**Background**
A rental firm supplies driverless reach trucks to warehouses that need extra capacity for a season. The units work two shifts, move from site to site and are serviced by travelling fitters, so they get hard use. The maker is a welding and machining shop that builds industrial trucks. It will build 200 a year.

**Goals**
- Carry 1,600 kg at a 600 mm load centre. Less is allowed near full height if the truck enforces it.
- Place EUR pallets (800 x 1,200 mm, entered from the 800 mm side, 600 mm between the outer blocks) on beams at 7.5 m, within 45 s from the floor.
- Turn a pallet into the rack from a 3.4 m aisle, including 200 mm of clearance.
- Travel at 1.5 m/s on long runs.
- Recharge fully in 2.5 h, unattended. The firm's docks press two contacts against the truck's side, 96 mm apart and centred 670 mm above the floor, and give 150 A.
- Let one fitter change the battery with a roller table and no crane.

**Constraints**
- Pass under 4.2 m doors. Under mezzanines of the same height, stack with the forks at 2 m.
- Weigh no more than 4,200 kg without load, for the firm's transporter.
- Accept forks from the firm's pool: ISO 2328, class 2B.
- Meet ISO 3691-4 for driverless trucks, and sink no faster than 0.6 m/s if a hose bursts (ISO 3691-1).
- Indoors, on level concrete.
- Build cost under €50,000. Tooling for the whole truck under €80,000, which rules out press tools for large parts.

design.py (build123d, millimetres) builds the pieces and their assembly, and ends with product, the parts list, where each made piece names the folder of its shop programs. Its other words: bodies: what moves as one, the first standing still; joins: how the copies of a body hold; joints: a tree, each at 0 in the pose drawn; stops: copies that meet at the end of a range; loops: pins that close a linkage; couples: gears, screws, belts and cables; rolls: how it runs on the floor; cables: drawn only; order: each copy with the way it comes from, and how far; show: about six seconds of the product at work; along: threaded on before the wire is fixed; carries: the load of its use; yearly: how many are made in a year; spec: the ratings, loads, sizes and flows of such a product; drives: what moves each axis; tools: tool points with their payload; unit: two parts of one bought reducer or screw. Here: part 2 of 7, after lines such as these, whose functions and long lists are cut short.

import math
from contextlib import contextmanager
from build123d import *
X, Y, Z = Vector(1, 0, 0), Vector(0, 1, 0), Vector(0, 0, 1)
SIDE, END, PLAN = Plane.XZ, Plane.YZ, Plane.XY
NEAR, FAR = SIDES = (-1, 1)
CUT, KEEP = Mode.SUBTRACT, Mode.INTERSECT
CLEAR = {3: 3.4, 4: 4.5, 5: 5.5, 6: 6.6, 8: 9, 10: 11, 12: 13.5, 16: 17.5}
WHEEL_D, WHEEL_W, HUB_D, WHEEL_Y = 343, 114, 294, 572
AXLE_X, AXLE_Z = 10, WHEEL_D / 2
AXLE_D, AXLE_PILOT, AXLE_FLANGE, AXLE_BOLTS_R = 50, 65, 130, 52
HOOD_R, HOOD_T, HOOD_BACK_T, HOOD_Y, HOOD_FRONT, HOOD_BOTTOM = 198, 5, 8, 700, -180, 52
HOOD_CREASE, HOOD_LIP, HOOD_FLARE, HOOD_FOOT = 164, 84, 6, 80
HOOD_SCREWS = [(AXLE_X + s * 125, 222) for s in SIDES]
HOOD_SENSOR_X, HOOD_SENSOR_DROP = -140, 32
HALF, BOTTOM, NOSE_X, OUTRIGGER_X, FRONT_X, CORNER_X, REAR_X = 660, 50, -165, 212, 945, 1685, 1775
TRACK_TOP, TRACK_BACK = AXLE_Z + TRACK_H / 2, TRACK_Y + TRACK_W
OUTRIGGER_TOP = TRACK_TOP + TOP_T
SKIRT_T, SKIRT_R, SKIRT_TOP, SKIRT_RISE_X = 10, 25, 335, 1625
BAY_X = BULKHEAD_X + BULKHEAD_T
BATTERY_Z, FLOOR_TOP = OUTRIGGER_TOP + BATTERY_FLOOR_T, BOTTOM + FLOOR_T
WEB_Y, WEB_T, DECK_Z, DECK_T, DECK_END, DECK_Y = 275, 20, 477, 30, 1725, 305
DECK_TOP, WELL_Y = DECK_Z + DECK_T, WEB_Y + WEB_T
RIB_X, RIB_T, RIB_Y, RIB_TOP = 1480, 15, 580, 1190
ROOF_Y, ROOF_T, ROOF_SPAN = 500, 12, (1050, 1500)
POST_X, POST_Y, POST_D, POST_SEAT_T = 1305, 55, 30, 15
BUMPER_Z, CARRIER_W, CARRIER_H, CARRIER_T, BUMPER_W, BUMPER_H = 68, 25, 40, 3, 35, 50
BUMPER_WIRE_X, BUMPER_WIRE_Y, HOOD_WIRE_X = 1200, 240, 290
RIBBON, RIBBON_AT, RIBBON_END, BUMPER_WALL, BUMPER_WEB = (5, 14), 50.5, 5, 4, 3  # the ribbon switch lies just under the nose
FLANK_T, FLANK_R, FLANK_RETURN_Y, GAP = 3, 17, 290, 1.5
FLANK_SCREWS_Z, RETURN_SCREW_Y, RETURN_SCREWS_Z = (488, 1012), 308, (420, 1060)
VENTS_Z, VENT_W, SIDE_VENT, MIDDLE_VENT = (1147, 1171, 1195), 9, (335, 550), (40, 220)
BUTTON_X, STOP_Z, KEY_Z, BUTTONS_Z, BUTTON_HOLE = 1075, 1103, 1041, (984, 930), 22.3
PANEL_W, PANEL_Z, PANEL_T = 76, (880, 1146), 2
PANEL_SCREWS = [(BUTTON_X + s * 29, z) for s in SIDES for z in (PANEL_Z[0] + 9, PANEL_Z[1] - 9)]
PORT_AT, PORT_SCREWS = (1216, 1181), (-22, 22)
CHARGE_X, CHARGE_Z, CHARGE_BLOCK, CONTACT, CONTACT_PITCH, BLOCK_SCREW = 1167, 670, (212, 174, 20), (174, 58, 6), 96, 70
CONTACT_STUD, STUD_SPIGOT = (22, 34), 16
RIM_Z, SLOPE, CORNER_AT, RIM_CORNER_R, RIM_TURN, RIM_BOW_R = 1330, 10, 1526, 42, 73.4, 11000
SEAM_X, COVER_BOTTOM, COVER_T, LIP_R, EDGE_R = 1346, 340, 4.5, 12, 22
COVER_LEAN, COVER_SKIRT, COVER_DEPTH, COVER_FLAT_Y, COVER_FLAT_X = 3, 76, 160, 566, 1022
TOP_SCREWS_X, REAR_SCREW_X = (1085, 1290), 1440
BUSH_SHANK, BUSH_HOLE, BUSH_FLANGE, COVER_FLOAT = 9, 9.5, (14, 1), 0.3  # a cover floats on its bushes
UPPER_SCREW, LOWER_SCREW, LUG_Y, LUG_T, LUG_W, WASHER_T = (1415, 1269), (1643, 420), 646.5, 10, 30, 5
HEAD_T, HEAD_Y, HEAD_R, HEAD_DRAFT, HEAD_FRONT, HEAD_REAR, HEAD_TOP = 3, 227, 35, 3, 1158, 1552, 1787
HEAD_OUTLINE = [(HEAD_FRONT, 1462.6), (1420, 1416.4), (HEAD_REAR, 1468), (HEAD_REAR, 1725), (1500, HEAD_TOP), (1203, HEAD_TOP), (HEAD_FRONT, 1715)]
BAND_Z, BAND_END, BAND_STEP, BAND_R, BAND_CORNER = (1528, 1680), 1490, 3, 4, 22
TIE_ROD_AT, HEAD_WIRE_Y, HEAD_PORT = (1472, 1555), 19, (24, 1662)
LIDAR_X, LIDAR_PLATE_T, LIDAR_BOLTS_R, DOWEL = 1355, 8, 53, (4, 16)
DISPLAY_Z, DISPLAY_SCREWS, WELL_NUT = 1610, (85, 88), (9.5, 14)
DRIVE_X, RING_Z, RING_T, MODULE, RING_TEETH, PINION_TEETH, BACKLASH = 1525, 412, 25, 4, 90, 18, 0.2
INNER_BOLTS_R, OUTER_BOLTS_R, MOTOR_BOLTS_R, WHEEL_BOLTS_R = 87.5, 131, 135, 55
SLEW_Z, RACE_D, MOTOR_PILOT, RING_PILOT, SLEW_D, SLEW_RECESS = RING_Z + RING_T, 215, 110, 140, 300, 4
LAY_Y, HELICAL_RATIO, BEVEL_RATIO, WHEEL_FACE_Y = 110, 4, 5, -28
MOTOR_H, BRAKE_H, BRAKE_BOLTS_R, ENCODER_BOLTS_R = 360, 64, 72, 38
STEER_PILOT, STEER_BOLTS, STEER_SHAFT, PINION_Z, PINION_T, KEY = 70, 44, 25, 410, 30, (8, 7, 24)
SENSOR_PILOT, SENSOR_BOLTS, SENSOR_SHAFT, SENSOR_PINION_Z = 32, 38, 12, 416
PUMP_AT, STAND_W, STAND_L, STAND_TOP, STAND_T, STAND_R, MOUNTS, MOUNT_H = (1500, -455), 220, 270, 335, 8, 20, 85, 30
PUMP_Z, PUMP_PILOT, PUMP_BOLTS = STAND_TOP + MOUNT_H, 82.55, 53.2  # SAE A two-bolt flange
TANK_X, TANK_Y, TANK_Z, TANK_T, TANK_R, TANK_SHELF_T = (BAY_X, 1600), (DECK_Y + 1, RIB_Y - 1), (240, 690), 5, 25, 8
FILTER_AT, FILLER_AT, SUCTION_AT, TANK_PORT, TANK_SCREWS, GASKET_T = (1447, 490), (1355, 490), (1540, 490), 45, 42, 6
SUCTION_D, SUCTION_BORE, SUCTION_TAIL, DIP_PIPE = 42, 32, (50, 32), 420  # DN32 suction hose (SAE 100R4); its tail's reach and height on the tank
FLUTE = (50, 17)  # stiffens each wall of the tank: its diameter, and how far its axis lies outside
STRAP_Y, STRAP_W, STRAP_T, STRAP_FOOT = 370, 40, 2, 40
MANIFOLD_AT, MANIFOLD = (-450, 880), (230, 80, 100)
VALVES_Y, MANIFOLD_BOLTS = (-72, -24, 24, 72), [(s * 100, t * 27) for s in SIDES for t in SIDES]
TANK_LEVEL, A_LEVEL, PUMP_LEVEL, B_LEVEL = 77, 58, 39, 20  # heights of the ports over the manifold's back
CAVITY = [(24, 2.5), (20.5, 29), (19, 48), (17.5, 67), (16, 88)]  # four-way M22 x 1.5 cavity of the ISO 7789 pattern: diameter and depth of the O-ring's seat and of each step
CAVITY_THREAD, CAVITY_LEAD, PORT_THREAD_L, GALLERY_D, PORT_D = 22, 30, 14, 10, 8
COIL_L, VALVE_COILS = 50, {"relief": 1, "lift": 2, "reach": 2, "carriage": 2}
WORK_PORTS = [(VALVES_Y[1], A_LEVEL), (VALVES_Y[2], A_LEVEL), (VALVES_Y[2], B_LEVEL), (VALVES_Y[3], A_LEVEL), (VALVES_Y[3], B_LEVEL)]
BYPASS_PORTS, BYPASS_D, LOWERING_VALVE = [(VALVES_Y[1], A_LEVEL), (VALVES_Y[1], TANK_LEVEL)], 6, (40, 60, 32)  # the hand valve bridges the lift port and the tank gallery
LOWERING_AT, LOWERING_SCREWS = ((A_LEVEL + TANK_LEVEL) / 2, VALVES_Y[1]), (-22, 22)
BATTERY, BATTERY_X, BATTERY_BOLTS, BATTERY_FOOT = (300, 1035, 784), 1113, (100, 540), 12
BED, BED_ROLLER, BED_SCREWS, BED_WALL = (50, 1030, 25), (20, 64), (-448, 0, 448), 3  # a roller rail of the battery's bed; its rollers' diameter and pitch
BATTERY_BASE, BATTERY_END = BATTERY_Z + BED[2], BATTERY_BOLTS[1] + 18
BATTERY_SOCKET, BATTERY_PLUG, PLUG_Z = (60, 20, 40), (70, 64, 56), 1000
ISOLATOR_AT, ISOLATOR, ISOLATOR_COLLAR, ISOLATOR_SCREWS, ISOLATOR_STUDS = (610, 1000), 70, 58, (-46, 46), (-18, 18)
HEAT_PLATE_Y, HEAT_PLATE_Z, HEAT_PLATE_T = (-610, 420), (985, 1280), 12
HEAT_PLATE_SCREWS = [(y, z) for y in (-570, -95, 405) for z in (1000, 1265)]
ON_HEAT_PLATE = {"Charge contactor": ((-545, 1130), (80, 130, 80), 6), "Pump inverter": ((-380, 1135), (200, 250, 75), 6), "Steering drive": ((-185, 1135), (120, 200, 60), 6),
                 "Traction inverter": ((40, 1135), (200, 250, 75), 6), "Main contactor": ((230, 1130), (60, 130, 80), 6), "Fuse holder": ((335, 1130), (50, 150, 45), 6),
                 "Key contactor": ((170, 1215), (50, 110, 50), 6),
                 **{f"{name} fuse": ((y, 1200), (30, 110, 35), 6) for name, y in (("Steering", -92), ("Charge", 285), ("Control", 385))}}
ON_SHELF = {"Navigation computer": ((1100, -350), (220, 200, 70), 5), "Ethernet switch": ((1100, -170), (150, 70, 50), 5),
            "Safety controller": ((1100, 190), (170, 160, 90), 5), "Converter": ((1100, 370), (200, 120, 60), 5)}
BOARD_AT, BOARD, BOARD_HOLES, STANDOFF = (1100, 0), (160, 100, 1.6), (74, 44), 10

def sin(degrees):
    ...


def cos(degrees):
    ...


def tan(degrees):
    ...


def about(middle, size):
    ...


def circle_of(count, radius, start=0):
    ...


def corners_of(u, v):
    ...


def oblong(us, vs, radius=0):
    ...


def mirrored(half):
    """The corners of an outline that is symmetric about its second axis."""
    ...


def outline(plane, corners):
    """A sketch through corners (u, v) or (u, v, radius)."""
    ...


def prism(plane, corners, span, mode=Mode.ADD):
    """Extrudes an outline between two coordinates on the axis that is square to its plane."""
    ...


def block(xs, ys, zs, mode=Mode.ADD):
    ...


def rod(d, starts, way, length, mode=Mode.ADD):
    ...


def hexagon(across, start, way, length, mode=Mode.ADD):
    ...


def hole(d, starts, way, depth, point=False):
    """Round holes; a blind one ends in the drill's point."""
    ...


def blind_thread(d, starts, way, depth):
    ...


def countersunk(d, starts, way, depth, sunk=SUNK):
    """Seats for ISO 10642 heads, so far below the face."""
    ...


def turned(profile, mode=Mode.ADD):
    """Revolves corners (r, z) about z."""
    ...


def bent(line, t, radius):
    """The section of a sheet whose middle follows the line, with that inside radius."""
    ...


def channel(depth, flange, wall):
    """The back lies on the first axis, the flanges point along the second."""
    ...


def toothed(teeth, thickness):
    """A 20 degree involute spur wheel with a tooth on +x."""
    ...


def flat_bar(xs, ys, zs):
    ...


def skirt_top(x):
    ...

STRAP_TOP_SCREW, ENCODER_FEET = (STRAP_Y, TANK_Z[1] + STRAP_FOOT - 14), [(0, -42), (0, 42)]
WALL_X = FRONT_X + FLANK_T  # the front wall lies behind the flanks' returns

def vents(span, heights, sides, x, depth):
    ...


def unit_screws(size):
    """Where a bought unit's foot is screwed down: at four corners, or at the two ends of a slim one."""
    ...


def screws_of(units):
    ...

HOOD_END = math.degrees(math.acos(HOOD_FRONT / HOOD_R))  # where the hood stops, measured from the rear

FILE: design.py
HOOD_W = HOOD_Y - HOOD_T - TRACK_BACK - HOOD_BACK_T


def hood_sketch(y, radius, bottom):
    """The hood seen from the side, about the axle."""
    front = (radius * cos(HOOD_END), radius * sin(HOOD_END))
    with BuildSketch(SIDE.offset(-y)) as sketch:
        with BuildLine():
            ThreePointArc((radius, 0), (0, radius), front)
            Polyline(front, (front[0], bottom), (radius, bottom), (radius, 0))
        make_face()
    return sketch.sketch


def make_hood_band():
    with BuildPart() as part:
        with BuildSketch(SIDE):
            with BuildLine():
                outer, inner = (CenterArc((0, 0), r, 0, HOOD_END) for r in (HOOD_R, HOOD_R - HOOD_T))
                Line(outer @ 1, inner @ 1)
                Polyline(outer @ 0, (HOOD_R, -HOOD_FOOT), (HOOD_R - HOOD_T, -HOOD_FOOT), inner @ 0)
            make_face()
        extrude(amount=HOOD_W / 2, both=True)
    return part.part


def make_hood_back():
    with BuildPart() as part:
        extrude(hood_sketch(-HOOD_BACK_T / 2, HOOD_R, -10), HOOD_BACK_T, dir=Y)
        block(about(0, 2 * HOOD_R), about(0, HOOD_BACK_T), (-10, 15), CUT)
        block((-HOOD_R, NOSE_X - AXLE_X + 1), about(0, HOOD_BACK_T), (0, HOOD_R), CUT)
        hole(AXLE_FLANGE + 10, [(0, -HOOD_BACK_T / 2, 0)], Y, HOOD_BACK_T)
        hole(8, [(x - AXLE_X, -HOOD_BACK_T / 2, z - AXLE_Z) for x, z in HOOD_SCREWS], Y, HOOD_BACK_T)
    return part.part


def hood_line(side):
    y, flare = HOOD_Y - HOOD_T / 2, (HOOD_CREASE - HOOD_LIP) * tan(HOOD_FLARE)
    return [(side * y, HOOD_R + 1), (side * y, HOOD_CREASE - AXLE_Z), (side * (y + flare), HOOD_LIP - AXLE_Z), (side * (y + flare - 12), HOOD_BOTTOM - AXLE_Z)]


def hood_sensor_seat(side):
    """On the flared face, from the axle's middle: z points outward, y up."""
    out, down = Vector(0, side * cos(HOOD_FLARE), sin(HOOD_FLARE)), Vector(0, side * sin(HOOD_FLARE), -cos(HOOD_FLARE))
    return Plane(Vector(HOOD_SENSOR_X - AXLE_X, *hood_line(side)[1]) + out * (HOOD_T / 2) + down * HOOD_SENSOR_DROP, X * -side, out)


HOOD_SENSOR_SCREWS = [(-14, 0), (14, 0)]


def make_hood_side(side):
    with BuildPart() as part:
        prism(END, bent(hood_line(side), HOOD_T, 10), about(0, 2 * HOOD_R + 2))
        extrude(hood_sketch(side * HOOD_Y - 50, HOOD_R, -AXLE_Z), 100, dir=Y, mode=KEEP)
        seat = hood_sensor_seat(side)
        hole(4, [seat.from_local_coords(p) for p in HOOD_SENSOR_SCREWS], -seat.z_dir, HOOD_T)
        hole(8.5, [seat.from_local_coords((0, -10))], -seat.z_dir, HOOD_T)
    return part.part


def make_hood_sensor():
    with BuildPart() as part:
        prism(PLAN, oblong(about(0, 44), about(0, 46), 3), (0, 10))
        block(about(0, 16), (-55, -20), (0, 6))
        prism(PLAN, oblong(about(0, 40), (-80, -52), 3), (0, 14))
        block(about(0, 24), (-74, -58), (12, 14), CUT)
        hole(CLEAR[4], [(u, v, 0) for u, v in HOOD_SENSOR_SCREWS], Z, 10)
    return part.part


# ======================================================================== bumper

BUMPER_RUNS = {"side": (CORNER_X - OUTRIGGER_X, 0), "corner": ((REAR_X - CORNER_X) / cos(45), 22.5), "rear": (2 * (HALF - REAR_X + CORNER_X), 22.5)}  # length on the skirt, first mitre
BUMPER_WIRES = {"side": [BUMPER_WIRE_X - OUTRIGGER_X], "corner": [], "rear": [BUMPER_RUNS["rear"][0] / 2 + BUMPER_WIRE_Y]}
BUMPER_SECTION = [(CARRIER_W, -BUMPER_H / 2), (CARRIER_W + BUMPER_W, -BUMPER_H / 2, 20), (CARRIER_W + BUMPER_W, BUMPER_H / 2, 20), (CARRIER_W, BUMPER_H / 2)]


def mitre(run):
    """A run of the bumper lies along x, with y pointing away from the skirt."""
    length, first = BUMPER_RUNS[run]
    prism(PLAN, [(0, 0), (length, 0), (length + 80 * tan(22.5), 80), (-80 * tan(first), 80)], about(0, 80), KEEP)


def make_bumper_carrier(run):
    with BuildPart() as part:
        span = (-40, BUMPER_RUNS[run][0] + 40)
        prism(END, oblong((0, CARRIER_W), about(0, CARRIER_H), 4), span)
        prism(END, oblong((CARRIER_T, CARRIER_W - CARRIER_T), about(0, CARRIER_H - 2 * CARRIER_T), 4 - CARRIER_T), span, CUT)
        mitre(run)
        for x in BUMPER_WIRES[run]:
            hole(10, [(x, 0, 0)], Y, CARRIER_W)
    return part.part


BUMPER_BACK, BUMPER_FRONT = CARRIER_W + BUMPER_WALL, RIBBON_AT - BUMPER_WEB
BUMPER_ROOMS = [oblong((BUMPER_BACK, BUMPER_FRONT), about(0, BUMPER_H - 12), 3), oblong((RIBBON_AT, RIBBON_AT + RIBBON[0] + 1), about(0, RIBBON[1] + 2))]


def make_bumper(run):
    """A hollow rubber edge. A touch closes the ribbon switch in its nose; the room behind gives way while the truck stops."""
    with BuildPart() as part:
        span = (-40, BUMPER_RUNS[run][0] + 40)
        prism(END, BUMPER_SECTION, span)
        for room in BUMPER_ROOMS:
            prism(END, room, span, CUT)
        mitre(run)
        for x in BUMPER_WIRES[run]:
            hole(10, [(x, CARRIER_W, 0)], Y, RIBBON_AT - CARRIER_W)
    return part.part


def make_ribbon_switch(run):
    return flat_bar((RIBBON_END, BUMPER_RUNS[run][0] - RIBBON_END), (RIBBON_AT, RIBBON_AT + RIBBON[0]), about(0, RIBBON[1]))


# ======================================================================== flanks and covers

ROOF_UP, ROOF_ALONG = Vector(sin(SLOPE), 0, cos(SLOPE)), Vector(cos(SLOPE), 0, -sin(SLOPE))
COVER_LIP = 8
COVER_Y = HALF - COVER_LIP  # the inside of a cover's skirt at its rim


def rim_z(x):
    return RIM_Z - (x - FRONT_X) * tan(SLOPE)


def roof_z(x):
    """The underside of the covers' flat top."""
    return rim_z(x) + COVER_DEPTH / cos(SLOPE)


def rim_line(inward=0):
    """The edge between flank and covers in (x, z), drawn on past both ends."""
    shift = Vector(sin(SLOPE), cos(SLOPE)) * -inward
    with BuildLine() as line:
        top = Line(*[Vector(x, rim_z(x)) + shift for x in (FRONT_X - 60, CORNER_AT)])
        corner = JernArc(top @ 1, top % 1, RIM_CORNER_R - inward, -RIM_TURN)
        JernArc(corner @ 1, corner % 1, RIM_BOW_R - inward, -5.8)
    return Wire(line.edges())


def within_rim(inward, half_width, mode=Mode.ADD):
    rim = rim_line(inward)
    with BuildSketch(SIDE) as sketch:
        with BuildLine():
            add(rim)
            Polyline(rim @ 1, ((rim @ 0).X, (rim @ 1).Y), rim @ 0)
        make_face()
    extrude(sketch.sketch, half_width, both=True, mode=mode)


def flank_line(side):
    y, x = HALF - FLANK_T / 2, FRONT_X + FLANK_T / 2
    return [(SKIRT_RISE_X + 20, side * y), (x, side * y), (x, side * FLANK_RETURN_Y)]


CONTACTS_Z = about(CHARGE_Z, CONTACT_PITCH)


def make_flank(side):
    with BuildPart() as part:
        straight = FRONT_X + FLANK_T + FLANK_R + 5
        prism(PLAN, bent(flank_line(side), FLANK_T, FLANK_R), (skirt_top(straight) + GAP, rim_z(straight) - 2 * GAP))
        within_rim(GAP, HALF + 1, KEEP)
        prism(SIDE, [(straight, skirt_top(straight) + GAP), (REAR_X, skirt_top(REAR_X) + GAP), (REAR_X, 0), (straight, 0)], about(0, 2 * HALF + 2), CUT)
        prism(END, oblong(sorted((side * 250, side * 465)), (200, 340), 12), (FRONT_X, WALL_X), CUT)
        block((FRONT_X, WALL_X), (side * 465, side * (HALF - 2 * FLANK_R)), (200, OUTRIGGER_TOP + GAP), CUT)
        vents(SIDE_VENT, VENTS_Z, [side], FRONT_X, FLANK_T)
        hole(CLEAR[6], [(FRONT_X, side * RETURN_SCREW_Y, z) for z in RETURN_SCREWS_Z], X, FLANK_T)
        face, inward = side * HALF, Y * -side
        hole(CLEAR[6], [(RIB_X, face, z) for z in FLANK_SCREWS_Z], inward, FLANK_T)
        if side == FAR:
            hole(BUTTON_HOLE, [(BUTTON_X, face, STOP_Z)], inward, FLANK_T)
            hole(ISOLATOR_COLLAR + 6, [(BAY_X + ISOLATOR / 2, face, ISOLATOR_AT[1])], inward, FLANK_T)
        else:
            prism(SIDE, oblong(about(BUTTON_X, 44), (BUTTONS_Z[1] - 22, STOP_Z + 22), 6), about(face, 10), CUT)
            prism(SIDE, oblong(about(CHARGE_X, CHARGE_BLOCK[0] + 6), about(CHARGE_Z, CHARGE_BLOCK[1] + 6), 4), about(face, 10), CUT)
            hole(CLEAR[4], [(x, face, z) for x, z in PANEL_SCREWS + [(PORT_AT[0] + u, PORT_AT[1]) for u in PORT_SCREWS]], inward, FLANK_T)
            hole(26, [(PORT_AT[0], face, PORT_AT[1])], inward, FLANK_T)
    return part.part


def make_button_panel():
    with BuildPart() as part:
        prism(SIDE, oblong(about(BUTTON_X, PANEL_W), PANEL_Z, 4), (-PANEL_T, 0))
        hole(BUTTON_HOLE, [(BUTTON_X, 0, z) for z in (STOP_Z, KEY_Z, *BUTTONS_Z)], -Y, PANEL_T)
        hole(CLEAR[4], [(x, 0, z) for x, z in PANEL_SCREWS], -Y, PANEL_T)
    return part.part


def make_charge_block():
    with BuildPart() as part:
        prism(SIDE, oblong(about(0, CHARGE_BLOCK[0]), about(0, CHARGE_BLOCK[1]), 4), (0, CHARGE_BLOCK[2]))
        hole(CONTACT_STUD[0] + 1, [(0, 0, z - CHARGE_Z) for z in CONTACTS_Z], Y, CHARGE_BLOCK[2])
        hole(BUSH_HOLE, [(s * BLOCK_SCREW, 0, 0) for s in SIDES], Y, CHARGE_BLOCK[2])
        blind_thread(5, [(s * BLOCK_SCREW, 0, z - CHARGE_Z) for s in SIDES for z in CONTACTS_Z], Y, 12)  # blind, as these screws are live
    return part.part


def make_charge_contact():
    with BuildPart() as part:
        prism(SIDE, oblong(about(0, CONTACT[0]), about(0, CONTACT[1]), 3), (0, CONTACT[2]))
        hole(STUD_SPIGOT, [(0, 0, 0)], Y, CONTACT[2])
        countersunk(5, [(s * BLOCK_SCREW, 0, 0) for s in SIDES], Y, CONTACT[2])
    return part.part


def make_contact_stud():
    """Silver soldered into a charging plate, whose back is z = 0. The cable's lug is bolted to its end, so no plastic lies in the joint."""
    with BuildPart() as part:
        spigot, r, length = STUD_SPIGOT / 2 - 0.05, CONTACT_STUD[0] / 2, CONTACT_STUD[1]
        turned([(0, -CONTACT[2]), (spigot - 0.5, -CONTACT[2]), (spigot, 0.5 - CONTACT[2]), (spigot, 0), (r, 0), (r, length - 0.5), (r - 0.5, length), (0, length)])
        blind_thread(8, [(0, 0, length)], -Z, 16)
    return part.part


def cover_section(out, flange):
    """Half of a cover's section, (y, height over the rim): the inside at out = 0, the outside at out = the wall."""
    skirt_y = COVER_Y - COVER_SKIRT * tan(COVER_LEAN)
    slant = math.degrees(math.atan2(skirt_y - COVER_FLAT_Y, COVER_DEPTH - COVER_SKIRT))
    corners = []
    for (y, n), before, after, radius in (((COVER_Y, 0), 90, COVER_LEAN, LIP_R - out), ((skirt_y, COVER_SKIRT), COVER_LEAN, slant, EDGE_R + out), ((COVER_FLAT_Y, COVER_DEPTH), slant, 90, EDGE_R + out)):
        move = out / cos((after - before) / 2)
        corners.append((y + move * cos((before + after) / 2), n + move * sin((before + after) / 2), radius))
    return [(flange, out), *corners]


def along_rim(corners):
    """Sweeps a section along the rim."""
    rim = SIDE * rim_line()
    sweep(outline(Plane(rim @ 0, Y, rim % 0), corners), rim)


BUSH_GRIPS = {"Roof": COVER_T + COVER_FLOAT, "Side": WASHER_T + COVER_T + COVER_FLOAT, "Head": HEAD_T + COVER_FLOAT, "Block": CHARGE_BLOCK[2]}


def make_cover_bush(kind):
    """Takes a screw's preload off the plastic; z = 0 bears on the frame."""
    with BuildPart() as part:
        bore, shank, flange, grip = CLEAR[6] / 2, BUSH_SHANK / 2, BUSH_FLANGE[0] / 2, BUSH_GRIPS[kind]
        turned([(bore, 0), (shank - 0.4, 0), (shank, 0.4), (shank, grip), (flange, grip), (flange, grip + BUSH_FLANGE[1]), (bore, grip + BUSH_FLANGE[1])])
    return part.part


def make_rear_cover():
    with BuildPart() as part:
        inside, outside = (mirrored(cover_section(out, HALF + 10)) for out in (0, COVER_T))
        along_rim(inside + outside[::-1])
        block((SEAM_X + GAP, 2 * SEAM_X), about(0, 2 * HALF), (COVER_BOTTOM, 2 * RIM_Z), KEEP)
        hole(BUSH_HOLE, [(REAR_SCREW_X, s * ROOF_Y, roof_z(REAR_SCREW_X)) for s in SIDES], ROOF_UP, COVER_T)
        for s in SIDES:
            hole(BUSH_HOLE, [(x, s * LUG_Y, z) for x, z in (UPPER_SCREW, LOWER_SCREW)], Y * s, HALF - LUG_Y)
        hole(10, [(REAR_X + 30, y, z) for y, z in REAR_VENTS], -X, 90)
    return part.part


REAR_VENTS = [(30 * k, 880 + 20 * row) for k in range(-7, 8) for row in range(6)]


def top_cover_form(out, flange):
    """The top cover's inside (out = 0) or outside as a solid on its flange, drawn on past the seam."""
    with BuildPart() as part:
        start, length = Vector(FRONT_X, 0, RIM_Z) - ROOF_ALONG * flange, 560 + flange
        square = Plane(start, Y, ROOF_ALONG)
        _, rim, skirt, top = (c[:2] for c in cover_section(-EDGE_R, 0))
        extrude(outline(square, mirrored([rim, skirt, top])), length, dir=ROOF_ALONG)
        foot = Vector(FRONT_X + COVER_LIP, 0, rim_z(FRONT_X + COVER_LIP))
        crease = foot + Vector(tan(COVER_LEAN), 0, 1) * (COVER_SKIRT - 4)
        for a, b in ((foot, crease), (crease, Vector(COVER_FLAT_X + 4, 0, roof_z(COVER_FLAT_X + 4)))):
            forward = (b - a).cross(Y).normalized()
            split(bisect_by=Plane(a - forward * EDGE_R, z_dir=forward), keep=Keep.BOTTOM)
        offset(amount=EDGE_R + out, kind=Kind.ARC)
        extrude(outline(square, oblong(about(0, 2 * (HALF + flange)), (-60, out))), length + 40 + flange, dir=ROOF_ALONG)
        on_flange = [e for e in part.edges() if abs((e.center() - start).dot(ROOF_UP) - out) < 0.01]
        fillet([e for e in on_flange if abs(e.center().Y) < HALF and 1 < (e.center() - start).dot(ROOF_ALONG) < length + 35], LIP_R - out)
    return part.part


COVER_NOTCH_R = POST_D / 2 + 1
COVER_NOTCH, NOTCH_PLANE = (COVER_NOTCH_R + 2, POST_Y + COVER_NOTCH_R), Plane((POST_X, 0, roof_z(POST_X)), ROOF_ALONG, ROOF_UP)  # how far it reaches ahead of the posts, and to each side


def make_top_cover():
    with BuildPart() as part:
        add(top_cover_form(COVER_T, 30))
        add(top_cover_form(0, 40), mode=CUT)
        block((FRONT_X, SEAM_X - GAP), about(0, 2 * HALF), (0, 2 * RIM_Z), KEEP)
        hole(BUSH_HOLE, [(x, s * ROOF_Y, roof_z(x)) for x in TOP_SCREWS_X for s in SIDES], ROOF_UP, COVER_T)
        # open to the seam under the head: the cover draws forward off the controls while lidar, posts and cables stay in place
        extrude(outline(NOTCH_PLANE, oblong((-COVER_NOTCH[0], 100), about(0, 2 * COVER_NOTCH[1]), COVER_NOTCH_R)), 2 * COVER_T, both=True, mode=CUT)
    return part.part


def head_form(out, past=30):
    """The far half of the head, inside (out = 0) or outside, drawn on past the middle; its walls lean for draft."""
    with BuildPart() as part:
        with BuildSketch(SIDE.offset(past)):
            Polygon(*HEAD_OUTLINE, align=None)
            offset(amount=past * tan(HEAD_DRAFT) - HEAD_R / cos(HEAD_DRAFT), kind=Kind.INTERSECTION)
        extrude(amount=HEAD_Y + past - HEAD_R, dir=Y)
        draft(part.faces().filter_by(Axis.Y, reverse=True), Plane((0, -past, 0), z_dir=Y), HEAD_DRAFT)
        offset(amount=HEAD_R + out, kind=Kind.ARC)
        with BuildPart() as band:
            front, face, end = HEAD_FRONT - (BAND_STEP - BAND_R) / cos(HEAD_DRAFT), HEAD_Y + BAND_STEP - BAND_R, BAND_END - BAND_R
            prism(PLAN, [(front - past * tan(HEAD_DRAFT), -past), (end, -past), (end, face), (front + face * tan(HEAD_DRAFT), face, HEAD_R + BAND_STEP - BAND_R)], (BAND_Z[0] + BAND_R, BAND_Z[1] - BAND_R))
            fillet(band.edges().filter_by(Axis.Y).group_by(Axis.X)[-1], BAND_CORNER - BAND_R)
            offset(amount=BAND_R + out, kind=Kind.ARC)
    return part.part


def make_head_shell(side):
    with BuildPart() as part:
        add(head_form(HEAD_T))
        add(head_form(0), mode=CUT)
        split(bisect_by=SIDE.offset(-COVER_FLOAT), keep=Keep.BOTTOM)
        hole(POST_D + 2, [(POST_X, POST_Y, 1400)], Z, 500)
        hole(20, [(POST_X, HEAD_WIRE_Y, 1400)], Z, 100)
        hole(20, [(LIDAR_X, HEAD_WIRE_Y, 1750)], Z, 100)
        hole(BUSH_HOLE, [(TIE_ROD_AT[0], HEAD_Y, TIE_ROD_AT[1])], Y, 20)
        hole(14, [(HEAD_FRONT - 20, *HEAD_PORT)], X, 40)
        hole(20, [(HEAD_REAR - 20, HEAD_WIRE_Y, DISPLAY_Z)], X, 40)
        hole(WELL_NUT[0], [(HEAD_REAR - 20, DISPLAY_SCREWS[0], DISPLAY_Z + s * DISPLAY_SCREWS[1]) for s in SIDES], X, 40)
        if side == NEAR:
            mirror(about=SIDE, mode=Mode.REPLACE)
    return part.part


TIE_ROD_L = 2 * (HEAD_Y + BAND_STEP)


def make_head_tie_rod():
    with BuildPart() as part:
        rod(16, [(0, 0, -TIE_ROD_L / 2)], Z, TIE_ROD_L)
        for s in SIDES:
            blind_thread(6, [(0, 0, s * TIE_ROD_L / 2)], Z * -s, 16)
    return part.part


def make_lidar_plate():
    with BuildPart() as part:
        prism(PLAN, oblong((POST_X - LIDAR_X - 18, 66), about(0, 2 * POST_Y + 36), 12), (-LIDAR_PLATE_T, 0))
        countersunk(8, [(POST_X - LIDAR_X, s * POST_Y, 0) for s in SIDES], -Z, LIDAR_PLATE_T)
        hole(5, [(u, v, 0) for u, v in LIDAR_SCREWS], -Z, LIDAR_PLATE_T)
        hole(DOWEL[0], [(u, v, 0) for u, v in LIDAR_DOWELS], -Z, LIDAR_PLATE_T)
        hole(22, [(0, -HEAD_WIRE_Y, 0)], -Z, LIDAR_PLATE_T)
    return part.part


LIDAR_SCREWS, LIDAR_DOWELS = circle_of(4, LIDAR_BOLTS_R), circle_of(2, LIDAR_BOLTS_R, 45)


# ======================================================================== drive and steering

def make_ring_gear():
    with BuildPart() as part:
        toothed(RING_TEETH, RING_T)
        hole(RING_PILOT, [(0, 0, 0)], Z, RING_T)
        hole(CLEAR[10], [(u, v, 0) for u, v in circle_of(8, INNER_BOLTS_R)], Z, RING_T)
    return part.part


KEYWAY_TO = STEER_SHAFT / 2 + 3.3


def make_steering_pinion():
    with BuildPart() as part:
        toothed(PINION_TEETH, PINION_T)
        hole(STEER_SHAFT, [(0, 0, 0)], Z, PINION_T)
        block((0, KEYWAY_TO), about(0, KEY[0]), (0, PINION_T), CUT)  # DIN 6885 keyway
    return part.part


SENSOR_PINION_T, SENSOR_HUB = 18, (34, 12)


def make_sensor_pinion():
    with BuildPart() as part:
        toothed(PINION_TEETH, SENSOR_PINION_T)
        rod(SENSOR_HUB[0], [(0, 0, SENSOR_PINION_T)], Z, SENSOR_HUB[1])
        hole(SENSOR_SHAFT, [(0, 0, 0)], Z, SENSOR_PINION_T + SENSOR_HUB[1])
        hole(5, [(0, SENSOR_HUB[0] / 2, SENSOR_PINION_T + SENSOR_HUB[1] / 2)], -Y, SENSOR_HUB[0] / 2)
    return part.part


SLEW_H = DECK_Z - SLEW_Z
RACE = [(RACE_D / 2, SLEW_H / 2 - 7), (RACE_D / 2 + 7, SLEW_H / 2), (RACE_D / 2, SLEW_H / 2 + 7)]


def make_slewing_inner_ring():
    with BuildPart() as part:
        turned([(RING_PILOT / 2 + 1, 0), (RACE_D / 2, 0), *RACE, (RACE_D / 2, SLEW_H - 5), (RING_PILOT / 2, SLEW_H - 5), (RING_PILOT / 2, 1)])
        hole(CLEAR[10], [(u, v, 0) for u, v in circle_of(8, INNER_BOLTS_R)], Z, SLEW_H)
        hole(18, [(u, v, SLEW_H - 16) for u, v in circle_of(8, INNER_BOLTS_R)], Z, 16)
    return part.part


def make_slewing_outer_ring():
    """Its top stands in the deck's recess."""
    with BuildPart() as part:
        r, top = SLEW_D / 2 - 0.03, SLEW_H + SLEW_RECESS
        turned([(r, 5), (r, top - 1), (r - 1, top), (RACE_D / 2 + 0.1, top), *[(r + 0.1, z) for r, z in RACE[::-1]], (RACE_D / 2 + 0.1, 5)])
        hole(12, [(u, v, 0) for u, v in circle_of(8, OUTER_BOLTS_R, 22.5)], Z, top)
    return part.part


HELICAL_Z, INPUT_R = (360, 388), LAY_Y / (1 + HELICAL_RATIO)
BEVEL_R, SPLINE_Z = 95, (416, 450)


def make_gearbox_case():
    """On the steering axis, at the floor. The gears inside are drawn to their pitch circles."""
    with BuildPart() as part:
        rod(250, [(0, 0, 350)], Z, RING_Z - 350)
        rod(196, [(0, LAY_Y, 350)], Z, RING_Z - 354)
        pilot, top = RING_PILOT / 2 - 0.02, SLEW_Z + 8
        turned([(0, RING_Z), (pilot, RING_Z), (pilot, top - 1), (pilot - 1, top), (0, top)])  # centres both the ring gear and the slewing bearing's inner ring
        prism(SIDE, [(-60, 350), (-95, AXLE_Z + 40), (95, AXLE_Z + 40), (60, 350)], (64, 168))
        rod(220, [(0, 64, AXLE_Z)], Y, 104)
        rod(130, [(0, -10, AXLE_Z)], Y, 74)
        hole(2 * (LAY_Y - INPUT_R) + 8, [(0, LAY_Y, HELICAL_Z[0] - 0.2)], Z, 28.4)
        hole(2 * INPUT_R + 6, [(0, 0, HELICAL_Z[0] - 0.2)], Z, 28.4)
        hole(36.1, [(0, 0, HELICAL_Z[1])], Z, top - HELICAL_Z[1])
        hole(40.1, [(0, LAY_Y, AXLE_Z + 80)], Z, 110)
        hole(2 * BEVEL_R + 8, [(0, 84, AXLE_Z)], Y, 64.2)
        hole(50.1, [(0, -10, AXLE_Z)], Y, 100)
        hole(10, [(u, v, RING_Z) for u, v in circle_of(8, INNER_BOLTS_R)], -Z, 19)
    return part.part


def make_gearbox_input():
    with BuildPart() as part:
        turned([(0, HELICAL_Z[0]), (INPUT_R, HELICAL_Z[0]), (INPUT_R, HELICAL_Z[1]), (18, HELICAL_Z[1]), (18, SPLINE_Z[1]), (0, SPLINE_Z[1])])
        hexagon(22.05, (0, 0, SPLINE_Z[0]), Z, 40, CUT)
    return part.part


def make_gearbox_lay_shaft():
    with BuildPart() as part:
        r, small, top = LAY_Y - INPUT_R - 0.2, BEVEL_R / BEVEL_RATIO, AXLE_Z + BEVEL_R
        turned([(0, top - 25), (small - 5, top - 25), (small, top), (20, top + 1), (20, HELICAL_Z[0]), (r, HELICAL_Z[0]), (r, HELICAL_Z[1]), (0, HELICAL_Z[1])])
    return part.part


def make_gearbox_output():
    """Along z; z = 0 is the wheel's middle."""
    with BuildPart() as part:
        face = LAY_Y + BEVEL_R / BEVEL_RATIO + 0.3
        turned([(0, WHEEL_FACE_Y - 12), (34.95, WHEEL_FACE_Y - 12), (34.95, WHEEL_FACE_Y), (75, WHEEL_FACE_Y), (75, -10.2), (25, -10.2), (25, face + 6), (BEVEL_R - 25, face + 6), (BEVEL_R - 25, face - 5),
                (BEVEL_R, face), (BEVEL_R, 148), (0, 148)])
        hole(12, [(u, v, WHEEL_FACE_Y) for u, v in circle_of(5, WHEEL_BOLTS_R)], Z, 18)
    return part.part


WHEEL_WEB = 16


def make_drive_wheel_rim():
    with BuildPart() as part:
        r, w = HUB_D / 2, WHEEL_W / 2
        turned([(35, WHEEL_FACE_Y - WHEEL_WEB), (r - 20, WHEEL_FACE_Y - WHEEL_WEB), (r - 14, -w), (r, -w), (r, w), (r - 12, w), (r - 18, WHEEL_FACE_Y, 12), (35, WHEEL_FACE_Y)])
        hole(CLEAR[12], [(u, v, WHEEL_FACE_Y) for u, v in circle_of(5, WHEEL_BOLTS_R)], -Z, WHEEL_WEB)
    return part.part


MOTOR_FLANGE_T = 20


def motor_case(d, height):
    """An upright AC motor's stack between a foot and a slotted end shield, with its terminal box."""
    r = d / 2
    turned([(0, 0), (r + 4, 0), (r + 4, 50), (r, 54), (r, height - 84), (r + 5, height - 80), (r + 5, height - 8), (r - 6, height), (0, height)])
    with Locations((0, 0, height - 42)), PolarLocations(r + 4, 18, 10):
        Box(14, 16, 46, mode=CUT)
    block((r - 10, r + 40), about(0, 90), (height - 150, height - 90))


def make_traction_stator():
    with BuildPart() as part:
        motor_case(204, MOTOR_H)
        with Locations((0, 0, MOTOR_FLANGE_T / 2)), PolarLocations(MOTOR_BOLTS_R - 20, 4, 45):
            Box(70, 34, MOTOR_FLANGE_T)
        rod(MOTOR_PILOT - 0.1, [(0, 0, -10)], Z, 10)
        hole(121, [(0, 0, 59.8)], Z, 220.4)
        hole(30.1, [(0, 0, -10)], Z, MOTOR_H + 10)
        hole(CLEAR[10], [(u, v, 0) for u, v in circle_of(4, MOTOR_BOLTS_R, 45)], Z, MOTOR_FLANGE_T)
        hole(8, [(u, v, MOTOR_H) for u, v in circle_of(3, BRAKE_BOLTS_R)], -Z, 20)
    return part.part


def make_traction_rotor():
    """Its splined ends are drawn as hexagons"""
    with BuildPart() as part:
        low = SPLINE_Z[1] - DECK_TOP
        turned([(0, low), (15, low), (15, 60), (60, 60), (60, 280), (15, 280), (15, MOTOR_H), (0, MOTOR_H)])
        hexagon(22, (0, 0, SPLINE_Z[0] + 2 - DECK_TOP), Z, SPLINE_Z[1] - SPLINE_Z[0] - 2)
        hexagon(22, (0, 0, MOTOR_H), Z, 20)
        rod(12, [(0, 0, MOTOR_H + 20)], Z, BRAKE_H + 5)
    return part.part

def make_brake():
    with BuildPart() as part:
        turned([(62, 0), (84, 0), (84, BRAKE_H - 3), (81, BRAKE_H), (15, BRAKE_H), (15, 12.3), (62, 12.3)])
        hole(CLEAR[8], [(u, v, 0) for u, v in circle_of(3, BRAKE_BOLTS_R)], Z, BRAKE_H)
        hole(4, [(0, s * ENCODER_BOLTS_R, BRAKE_H) for s in SIDES], -Z, 12)
    return part.part


def make_brake_disc():
    with BuildPart() as part:
        rod(120, [(0, 0, 0.2)], Z, 11.9)
        hexagon(22.05, (0, 0, 0), Z, 13, CUT)
    return part.part


def make_motor_encoder():
    with BuildPart() as part:
        prism(PLAN, oblong(about(0, 30), about(0, 2 * ENCODER_BOLTS_R + 14), 7), (0, 4))
        rod(58, [(0, 0, 0)], Z, 38)
        hole(12.1, [(0, 0, 0)], Z, 28)
        hole(CLEAR[4], [(0, s * ENCODER_BOLTS_R, 0) for s in SIDES], Z, 4)
    return part.part


STEER_FLANGE_T, STEER_NOSE = 14, DECK_TOP - PINION_Z - PINION_T - 8


def make_steering_motor():
    with BuildPart() as part:
        prism(PLAN, oblong(about(0, 108), about(0, 108), 9), (0, STEER_FLANGE_T))
        turned([(0, -STEER_NOSE), (28, -STEER_NOSE), (28, -12), (STEER_PILOT / 2 - 0.05, -12), (STEER_PILOT / 2 - 0.05, 0), (48, 0), (48, 130), (44, 134), (44, 150), (50, 154), (50, 290), (44, 300), (0, 300)])
        hole(32.1, [(0, 0, -STEER_NOSE)], Z, 80)
        hole(44, [(0, 0, 9.9)], Z, 15.2)
        hole(CLEAR[8], [(u, v, 0) for u, v in corners_of(STEER_BOLTS, STEER_BOLTS)], Z, STEER_FLANGE_T)
    return part.part


def make_steering_shaft():
    """The gearmotor's output, with its key; z = 0 is the pinion's underside."""
    with BuildPart() as part:
        top, r = DECK_TOP - PINION_Z + 25, STEER_SHAFT / 2 - 0.01
        turned([(0, 0.5), (r, 0.5), (r, PINION_T), (16, PINION_T), (16, top - 15), (21, top - 15), (21, top), (0, top)])
        block((0, STEER_SHAFT / 2 + 3), about(0, KEY[0] - 0.04), about(PINION_T / 2, KEY[2]))
        hole(10, [(0, 0, 0)], Z, 26)
    return part.part


SENSOR_NOSE = DECK_TOP - SENSOR_PINION_Z - SENSOR_PINION_T - SENSOR_HUB[1] - 2


def make_steering_encoder():
    with BuildPart() as part:
        prism(PLAN, oblong(about(0, 2 * SENSOR_BOLTS + 18), about(0, 40), 9), (0, 6))
        turned([(0, -SENSOR_NOSE), (SENSOR_PILOT / 2 - 0.05, -SENSOR_NOSE), (SENSOR_PILOT / 2 - 0.05, 0), (29, 0), (29, 52), (0, 52)])
        hole(SENSOR_SHAFT + 0.1, [(0, 0, -SENSOR_NOSE)], Z, SENSOR_NOSE + 12)
        hole(22, [(0, 0, 9.9)], Z, 5.2)
        hole(CLEAR[6], [(s * SENSOR_BOLTS, 0, 0) for s in SIDES], Z, 6)
    return part.part


def make_encoder_shaft():
    with BuildPart() as part:
        top, r = DECK_TOP - SENSOR_PINION_Z + 15, SENSOR_SHAFT / 2 - 0.02
        turned([(0, 0), (r, 0), (r, top - 5), (10, top - 5), (10, top), (0, top)])
        block(about(0, 12), (SENSOR_SHAFT / 2 - 1, 7), (0, SENSOR_PINION_T + SENSOR_HUB[1]), CUT)  # flat for the set screw
    return part.part


# ======================================================================== hydraulic unit

def stand_line():
    x, top = (STAND_L - STAND_T) / 2, STAND_TOP - STAND_T / 2
    return [(-x, FLOOR_TOP), (-x, top), (x, top), (x, FLOOR_TOP)]


def make_pump_stand():
    with BuildPart() as part:
        prism(SIDE, bent(stand_line(), STAND_T, STAND_R), about(0, STAND_W))
        prism(END, mirrored([(30, FLOOR_TOP + 50, 12), (62, STAND_TOP - 48, 12)]), about(0, STAND_L), CUT)
        hole(160, [(0, 0, STAND_TOP)], -Z, STAND_T)
        hole(8, [(u, v, STAND_TOP) for u, v in corners_of(MOUNTS, MOUNTS)], -Z, STAND_T)
    return part.part


def make_rubber_mount():
    with BuildPart() as part:
        turned([(0, -10), (4, -10), (4, 0), (20, 0), (20, 3), (17, MOUNT_H / 2), (20, MOUNT_H - 3), (20, MOUNT_H), (4, MOUNT_H), (4, MOUNT_H - 12), (0, MOUNT_H - 12)])
    return part.part


PUMP_MOTOR_H, PUMP_FLANGE_T = 370, 12


def make_pump_motor():
    with BuildPart() as part:
        motor_case(190, PUMP_MOTOR_H)
        prism(PLAN, oblong(about(0, 2 * MOUNTS + 40), about(0, 2 * MOUNTS + 40), 20), (0, 16))
        hole(CLEAR[8], [(u, v, 0) for u, v in corners_of(MOUNTS, MOUNTS)], Z, 16)
        hole(PUMP_PILOT, [(0, 0, 0)], Z, 8)
        hole(16, [(0, 0, 0)], Z, 34)
        hole(10, [(0, s * PUMP_BOLTS, 0) for s in SIDES], Z, 24)
    return part.part


PUMP_PORT_Z, PUMP_OUTLET, PUMP_INLET = -107, 58, 75


def make_gear_pump():
    with BuildPart() as part:
        prism(PLAN, oblong(about(0, 92), about(0, 2 * PUMP_BOLTS + 26), 34), (-PUMP_FLANGE_T, 0))
        prism(PLAN, oblong(about(0, 96), about(0, 80), 16), (-165, -PUMP_FLANGE_T))
        rod(PUMP_PILOT - 0.1, [(0, 0, 0)], Z, 6)
        rod(15.9, [(0, 0, 0)], Z, 32)
        rod(34, [(0, 0, PUMP_PORT_Z)], -X, PUMP_OUTLET)
        rod(SUCTION_D + 4, [(0, 0, PUMP_PORT_Z)], X, PUMP_INLET)
        hole(SUCTION_BORE, [(PUMP_INLET, 0, PUMP_PORT_Z)], -X, 30)
        hole(CLEAR[10], [(0, s * PUMP_BOLTS, 0) for s in SIDES], -Z, PUMP_FLANGE_T)
    return part.part


def make_tank_shelf():
    with BuildPart() as part:
        block((BAY_X, TANK_X[1] + STRAP_FOOT + 10), (WELL_Y, RIB_Y), (TANK_Z[0] - TANK_SHELF_T, TANK_Z[0]))
        hole(8, [STRAP_FOOT_SCREW], -Z, TANK_SHELF_T)
    return part.part


STRAP_FOOT_SCREW = (TANK_X[1] + STRAP_FOOT - 14, STRAP_Y, TANK_Z[0])


def tank_form(inward):
    with BuildPart() as part:
        block(*[(a + inward, b - inward) for a, b in (TANK_X, TANK_Y, TANK_Z)])
        fillet(part.edges(), TANK_R - inward)
        flutes = [(x + s * FLUTE[1], STRAP_Y + STRAP_W) for s, x in zip(SIDES, TANK_X)] + [(sum(TANK_X) / 2, y + s * FLUTE[1]) for s, y in zip(SIDES, TANK_Y)]
        hole(FLUTE[0] + 2 * inward, [(x, y, 0) for x, y in flutes], Z, TANK_Z[1])
    return part.part


def make_tank():
    """Every hole is in its top, above the oil."""
    with BuildPart() as part:
        add(tank_form(0))
        add(tank_form(TANK_T), mode=CUT)
        hole(TANK_PORT, TANK_PORTS, -Z, TANK_T)
        hole(WELL_NUT[0], [port + Y * (s * TANK_SCREWS) for port in TANK_PORTS for s in SIDES], -Z, TANK_T)
    return part.part


TANK_PORTS = [Vector(*at, TANK_Z[1]) for at in (FILTER_AT, FILLER_AT, SUCTION_AT)]


def strap_line():
    half = STRAP_T / 2
    return [(BAY_X + half, TANK_Z[1] + STRAP_FOOT), (BAY_X + half, TANK_Z[1] + half), (TANK_X[1] + half, TANK_Z[1] + half), (TANK_X[1] + half, TANK_Z[0] + half), (TANK_X[1] + STRAP_FOOT, TANK_Z[0] + half)]


def make_tank_strap():
    with BuildPart() as part:
        prism(SIDE, bent(strap_line(), STRAP_T, 3), about(STRAP_Y, STRAP_W))
        hole(CLEAR[8], [STRAP_FOOT_SCREW], Z, STRAP_T)
        hole(CLEAR[8], [(BAY_X, *STRAP_TOP_SCREW)], X, STRAP_T)
    return part.part


def make_tank_fitting(head_d, head_h, inside):
    """Filter, filler or strainer: a flange on the tank's wall, a head outside and an element inside."""
    with BuildPart() as part:
        prism(PLAN, oblong(about(0, 66), about(0, 2 * TANK_SCREWS + 20), 14), (0, 5))
        turned([(0, -inside), (TANK_PORT / 2 - 0.5, -inside), (TANK_PORT / 2 - 0.5, 0), (head_d / 2, 0), (head_d / 2, head_h - 5), (head_d / 2 - 5, head_h), (0, head_h)])
        hole(CLEAR[5], [(0, s * TANK_SCREWS, 0) for s in SIDES], Z, 5)
    return part.part


def make_suction_strainer():
    """A dip pipe a little wider than the hose's bore, with a sieve at its foot and an elbow on top."""
    with BuildPart() as part:
        reach, height = SUCTION_TAIL
        add(make_tank_fitting(56, height + 28, DIP_PIPE))
        rod(SUCTION_D + 4, [(0, 0, height)], X, reach)
        hole(SUCTION_BORE, [(0, 0, height)], X, reach)
        hole(SUCTION_BORE + 4, [(0, 0, -DIP_PIPE)], Z, DIP_PIPE + height + 20)
    return part.part


def cavity_section():
    """From the mouth down, as (radius, depth). A cone leads each seal onto its land."""
    corners = [(CAVITY[0][0] / 2, 0), (CAVITY[0][0] / 2, CAVITY[0][1]), (CAVITY_THREAD / 2, CAVITY[0][1]), (CAVITY_THREAD / 2, PORT_THREAD_L), (CAVITY[1][0] / 2, PORT_THREAD_L)]
    for (wide, depth), (narrow, _) in zip(CAVITY[1:], CAVITY[2:]):
        corners += [(wide / 2, depth), (narrow / 2, depth + (wide - narrow) / 2 / tan(CAVITY_LEAD))]
    r, floor = CAVITY[-1][0] / 2, CAVITY[-1][1]
    return [(0, 0), *corners, (r, floor), (0, floor + r / tan(59))]


def make_manifold():
    """Lies on its back at x = 0. Four cartridges cross a pump gallery and a tank gallery, each plugged at its near end; the work ports open downward, the hand valve's upward."""
    with BuildPart() as part:
        length, height, depth = MANIFOLD
        block((0, depth), about(0, length), about(0, height))
        hole(CLEAR[8], [(0, u, v) for u, v in MANIFOLD_BOLTS], X, depth)
        for y in VALVES_Y:
            revolve(outline(Plane((depth, y, 0), Y, Z), cavity_section()), Axis((depth, y, 0), X), mode=CUT)
        for level in (PUMP_LEVEL, TANK_LEVEL):
            for s in SIDES:
                blind_thread(18, [(level, s * length / 2, 0)], Y * -s, PORT_THREAD_L)
            hole(GALLERY_D, [(level, length / 2, 0)], -Y, length)
        for y, level in WORK_PORTS:
            blind_thread(14, [(level, y, -height / 2)], Z, PORT_THREAD_L)
            hole(PORT_D, [(level, y, -height / 2)], Z, height / 2)
        hole(BYPASS_D, [(level, y, height / 2) for y, level in BYPASS_PORTS], -Z, height / 2)
        blind_thread(6, [(LOWERING_AT[0], LOWERING_AT[1] + v, height / 2) for v in LOWERING_SCREWS], -Z, 16)
    return part.part


def make_cartridge_valve(coils):
    """A sealing land on each step of the cavity parts the ports; between them it is waisted, so that each gallery runs on round it."""
    with BuildPart() as part:
        waist, top, nose, (seat, seat_depth), stem = 6, 12 + coils * COIL_L, 2 - CAVITY[-1][1], CAVITY[0], []
        for (_, start), (d, _) in zip(CAVITY[-2:0:-1], CAVITY[::-1]):
            stem += [(waist, -start - 8), (d / 2 - 0.03, -start - 8), (d / 2 - 0.03, -start - 2), (waist, -start - 2)]
        r = CAVITY_THREAD / 2
        turned([(0, nose), (waist, nose), *stem, (waist, -12), (r, -12), (r, -seat_depth), (seat / 2, -seat_depth), (seat / 2, 0), (14, 0), (14, 12), (18, 12), (18, top), (8, top), (8, top + 8), (0, top + 8)])
        block((-26, 0), about(0, 20), (30, top - 6))
    return part.part


def make_lowering_valve():
    """Sealed on the manifold's top by two O-rings. Its knob lifts a needle off its seat, and the forks sink through a fixed orifice with no power at all."""
    with BuildPart() as part:  # body, needle and knob are drawn as one, shut
        depth, width, height = LOWERING_VALVE
        block(about(0, depth), about(0, width), (0, height))
        hexagon(17, (depth / 2, 0, height / 2), X, 8)
        rod(8, [(depth / 2, 0, height / 2)], X, 20)
        rod(30, [(depth / 2 + 20, 0, height / 2)], X, 14)
        hole(BYPASS_D, [(level - LOWERING_AT[0], 0, 0) for _, level in BYPASS_PORTS], Z, height / 2)
        hole(CLEAR[6], [(0, v, 0) for v in LOWERING_SCREWS], Z, height)
    return part.part


def make_hose_fitting(d):
    """A straight 24 degree cone coupling with the hose's nut on it."""
    with BuildPart() as part:
        rod(d, [(0, 0, -11)], Z, 45)
        for z, length in ((0, 8), (14, 14)):
            hexagon(d + 5, (0, 0, z), Z, length)
        hole(d - 6, [(0, 0, -11)], Z, 45)
    return part.part


def make_gallery_plug():
    """DIN 908 M18 x 1.5."""
    with BuildPart() as part:
        turned([(0, -12), (9, -12), (9, 0), (11.5, 0), (11.5, 4), (0, 4)])
        hexagon(8, (0, 0, 4), -Z, 7.5, CUT)
    return part.part


def make_tee_block():
    with BuildPart() as part:
        block(about(0, 44), about(0, 60), (0, TEE_H))
        block(about(0, 44), about(0, 100), (0, 10))
        hole(CLEAR[6], [(0, y, 0) for y in TEE_SCREWS], Z, 10)
        hole(14, [(0, 30, TEE_PORT)], -Y, 13)
    return part.part


def make_port_unit(thread, d, length):
    """A valve or sensor that screws into an oil port."""
    with BuildPart() as part:
        rod(thread, [(0, 0, -11)], Z, 11)
        hexagon(22, (0, 0, 0), Z, 10)
        rod(d, [(0, 0, 10)], Z, length - 10)
    return part.part


TEE_X, TEE_H, TEE_SCREWS, TEE_PORT, PRESSURE_SENSOR_L = 836, 130, (-41, 41), 55, 50


# ======================================================================== battery and electrics

PLUG_AT = Vector(BATTERY_X + 40, BATTERY[1] / 2 + 30, PLUG_Z)  # on the face of its terminal box


def make_battery():
    with BuildPart() as part:
        depth, width, height = BATTERY
        prism(PLAN, oblong(about(0, depth), about(0, width), 8), (0, height))
        block(about(0, depth - 40), about(0, 2 * BATTERY_END), (0, BATTERY_FOOT))
        block(about(0, depth - 16), about(0, width - 16), (height - 40, height), CUT)
        hole(36, [(u, -width / 2, height - 21) for u in (-80, 80)], Y, width)
        x, y, z = PLUG_AT - Vector(BATTERY_X, 0, BATTERY_BASE)
        block(about(x, 110), (width / 2, y), about(z, 60))
        block(about(x, BATTERY_SOCKET[0]), (y - BATTERY_SOCKET[1], y), about(z, BATTERY_SOCKET[2]), CUT)
        hole(CLEAR[12], [(u, v, 0) for u, v in corners_of(*BATTERY_BOLTS)], Z, BATTERY_FOOT)
    return part.part


def make_battery_plug():
    """It hangs on its leads from above the battery. Pulled out by its handle and laid on the shelf, it leaves the battery's way clear."""
    with BuildPart() as part:
        length, depth, height = BATTERY_PLUG
        block(about(0, BATTERY_SOCKET[0]), (-BATTERY_SOCKET[1], 0), about(0, BATTERY_SOCKET[2] + 0.08))  # its sprung contacts grip in the socket
        block(about(0, length), (0, depth), about(0, height))
        block(about(0, length), (depth, depth + 28), about(0, 14))
        block(about(0, length - 16), (depth, depth + 20), about(0, 14), CUT)
    return part.part


def make_isolator():
    """On its foot at z = 0. Its handle points along x, out through the far flank, which comes off over it."""
    with BuildPart() as part:
        half = ISOLATOR / 2
        prism(PLAN, oblong(about(0, ISOLATOR), about(0, 2 * ISOLATOR_SCREWS[1] + 18), 4), (0, UNIT_FOOT))
        block(about(0, ISOLATOR), about(0, ISOLATOR), (0, ISOLATOR))
        rod(ISOLATOR_COLLAR, [(half, 0, half)], X, 20)
        block((half, half + 42), about(0, 54), about(half, 14))
        hole(8, [(half + 31, 16, 0)], Z, ISOLATOR)  # for a padlock
        rod(16, [(-half, v, half) for v in ISOLATOR_STUDS], -X, 10)
        hole(CLEAR[6], [(0, v, 0) for v in ISOLATOR_SCREWS], Z, UNIT_FOOT)
    return part.part


def make_roller_rail():
    with BuildPart() as part:
        (width, length, height), (d, pitch) = BED, BED_ROLLER
        prism(SIDE, channel(width, height - 4, BED_WALL), about(0, length))
        count = int(length // pitch)
        rod(d, [(BED_WALL - width / 2, pitch * (k - (count - 1) / 2), height - d / 2) for k in range(count)], X, width - 2 * BED_WALL)  # the rollers are drawn fast
        hole(CLEAR[8], [(0, y, 0) for y in BED_SCREWS], Z, BED_WALL)
    return part.part


def make_heat_plate():
    with BuildPart() as part:
        prism(END, oblong(HEAT_PLATE_Y, HEAT_PLATE_Z, 8), (BAY_X, BAY_X + HEAT_PLATE_T))
        hole(CLEAR[8], [(BAY_X, y, z) for y, z in HEAT_PLATE_SCREWS], X, HEAT_PLATE_T)
        hole(6, [(BAY_X, y, z) for y, z in screws_of(ON_HEAT_PLATE.values())], X, HEAT_PLATE_T)
    return part.part


UNIT_FOOT = 6


def make_unit(name):
    """A bought electrical unit on its foot: those on the shelf have fins, those on the heat plate power studs."""
    _, size, screw = {**ON_HEAT_PLATE, **ON_SHELF}[name]
    width, length, height = size
    with BuildPart() as part:
        prism(PLAN, oblong(about(0, width), about(0, length), 4), (0, UNIT_FOOT))
        body = (width - 38, length) if width > length else (width, length - 38)
        prism(PLAN, oblong(about(0, body[0]), about(0, body[1]), 6), (0, height - 10))
        if name in ON_SHELF:
            with Locations((0, 0, height - 5)), GridLocations(1, 12, 1, int(body[1] // 12) - 1):
                Box(body[0] - 16, 4, 10)
        else:
            rod(16, [(u, v, height - 10) for u, v in unit_studs(name)], Z, 10)
        hole(CLEAR[screw], [(u, v, 0) for u, v in unit_screws(size)], Z, UNIT_FOOT)
    return part.part


def unit_studs(name):
    """Battery plus and minus, then the motor's phases; or the two ends of each pole of a contactor or fuse."""
    if ON_HEAT_PLATE[name][1][0] > 100:
        return [(30, 55), (-30, 20), *[(k * 36, -55) for k in (-1, 0, 1)]]
    return [(u, v) for u in ((18, -18) if name == "Charge contactor" else (0,)) for v in (25, -25)]


def make_valve_board():
    with BuildPart() as part:
        prism(PLAN, oblong(about(0, BOARD[0]), about(0, BOARD[1])), (0, BOARD[2]))
        hole(3.2, [(u, v, 0) for u, v in corners_of(*BOARD_HOLES)], Z, BOARD[2])
    return part.part


def make_standoff():
    with BuildPart() as part:
        hexagon(5.5, (0, 0, 0), Z, STANDOFF)
        rod(3, [(0, 0, -6)], Z, 6)
        hole(3, [(0, 0, STANDOFF)], -Z, 7)
    return part.part


FAN_T = 25
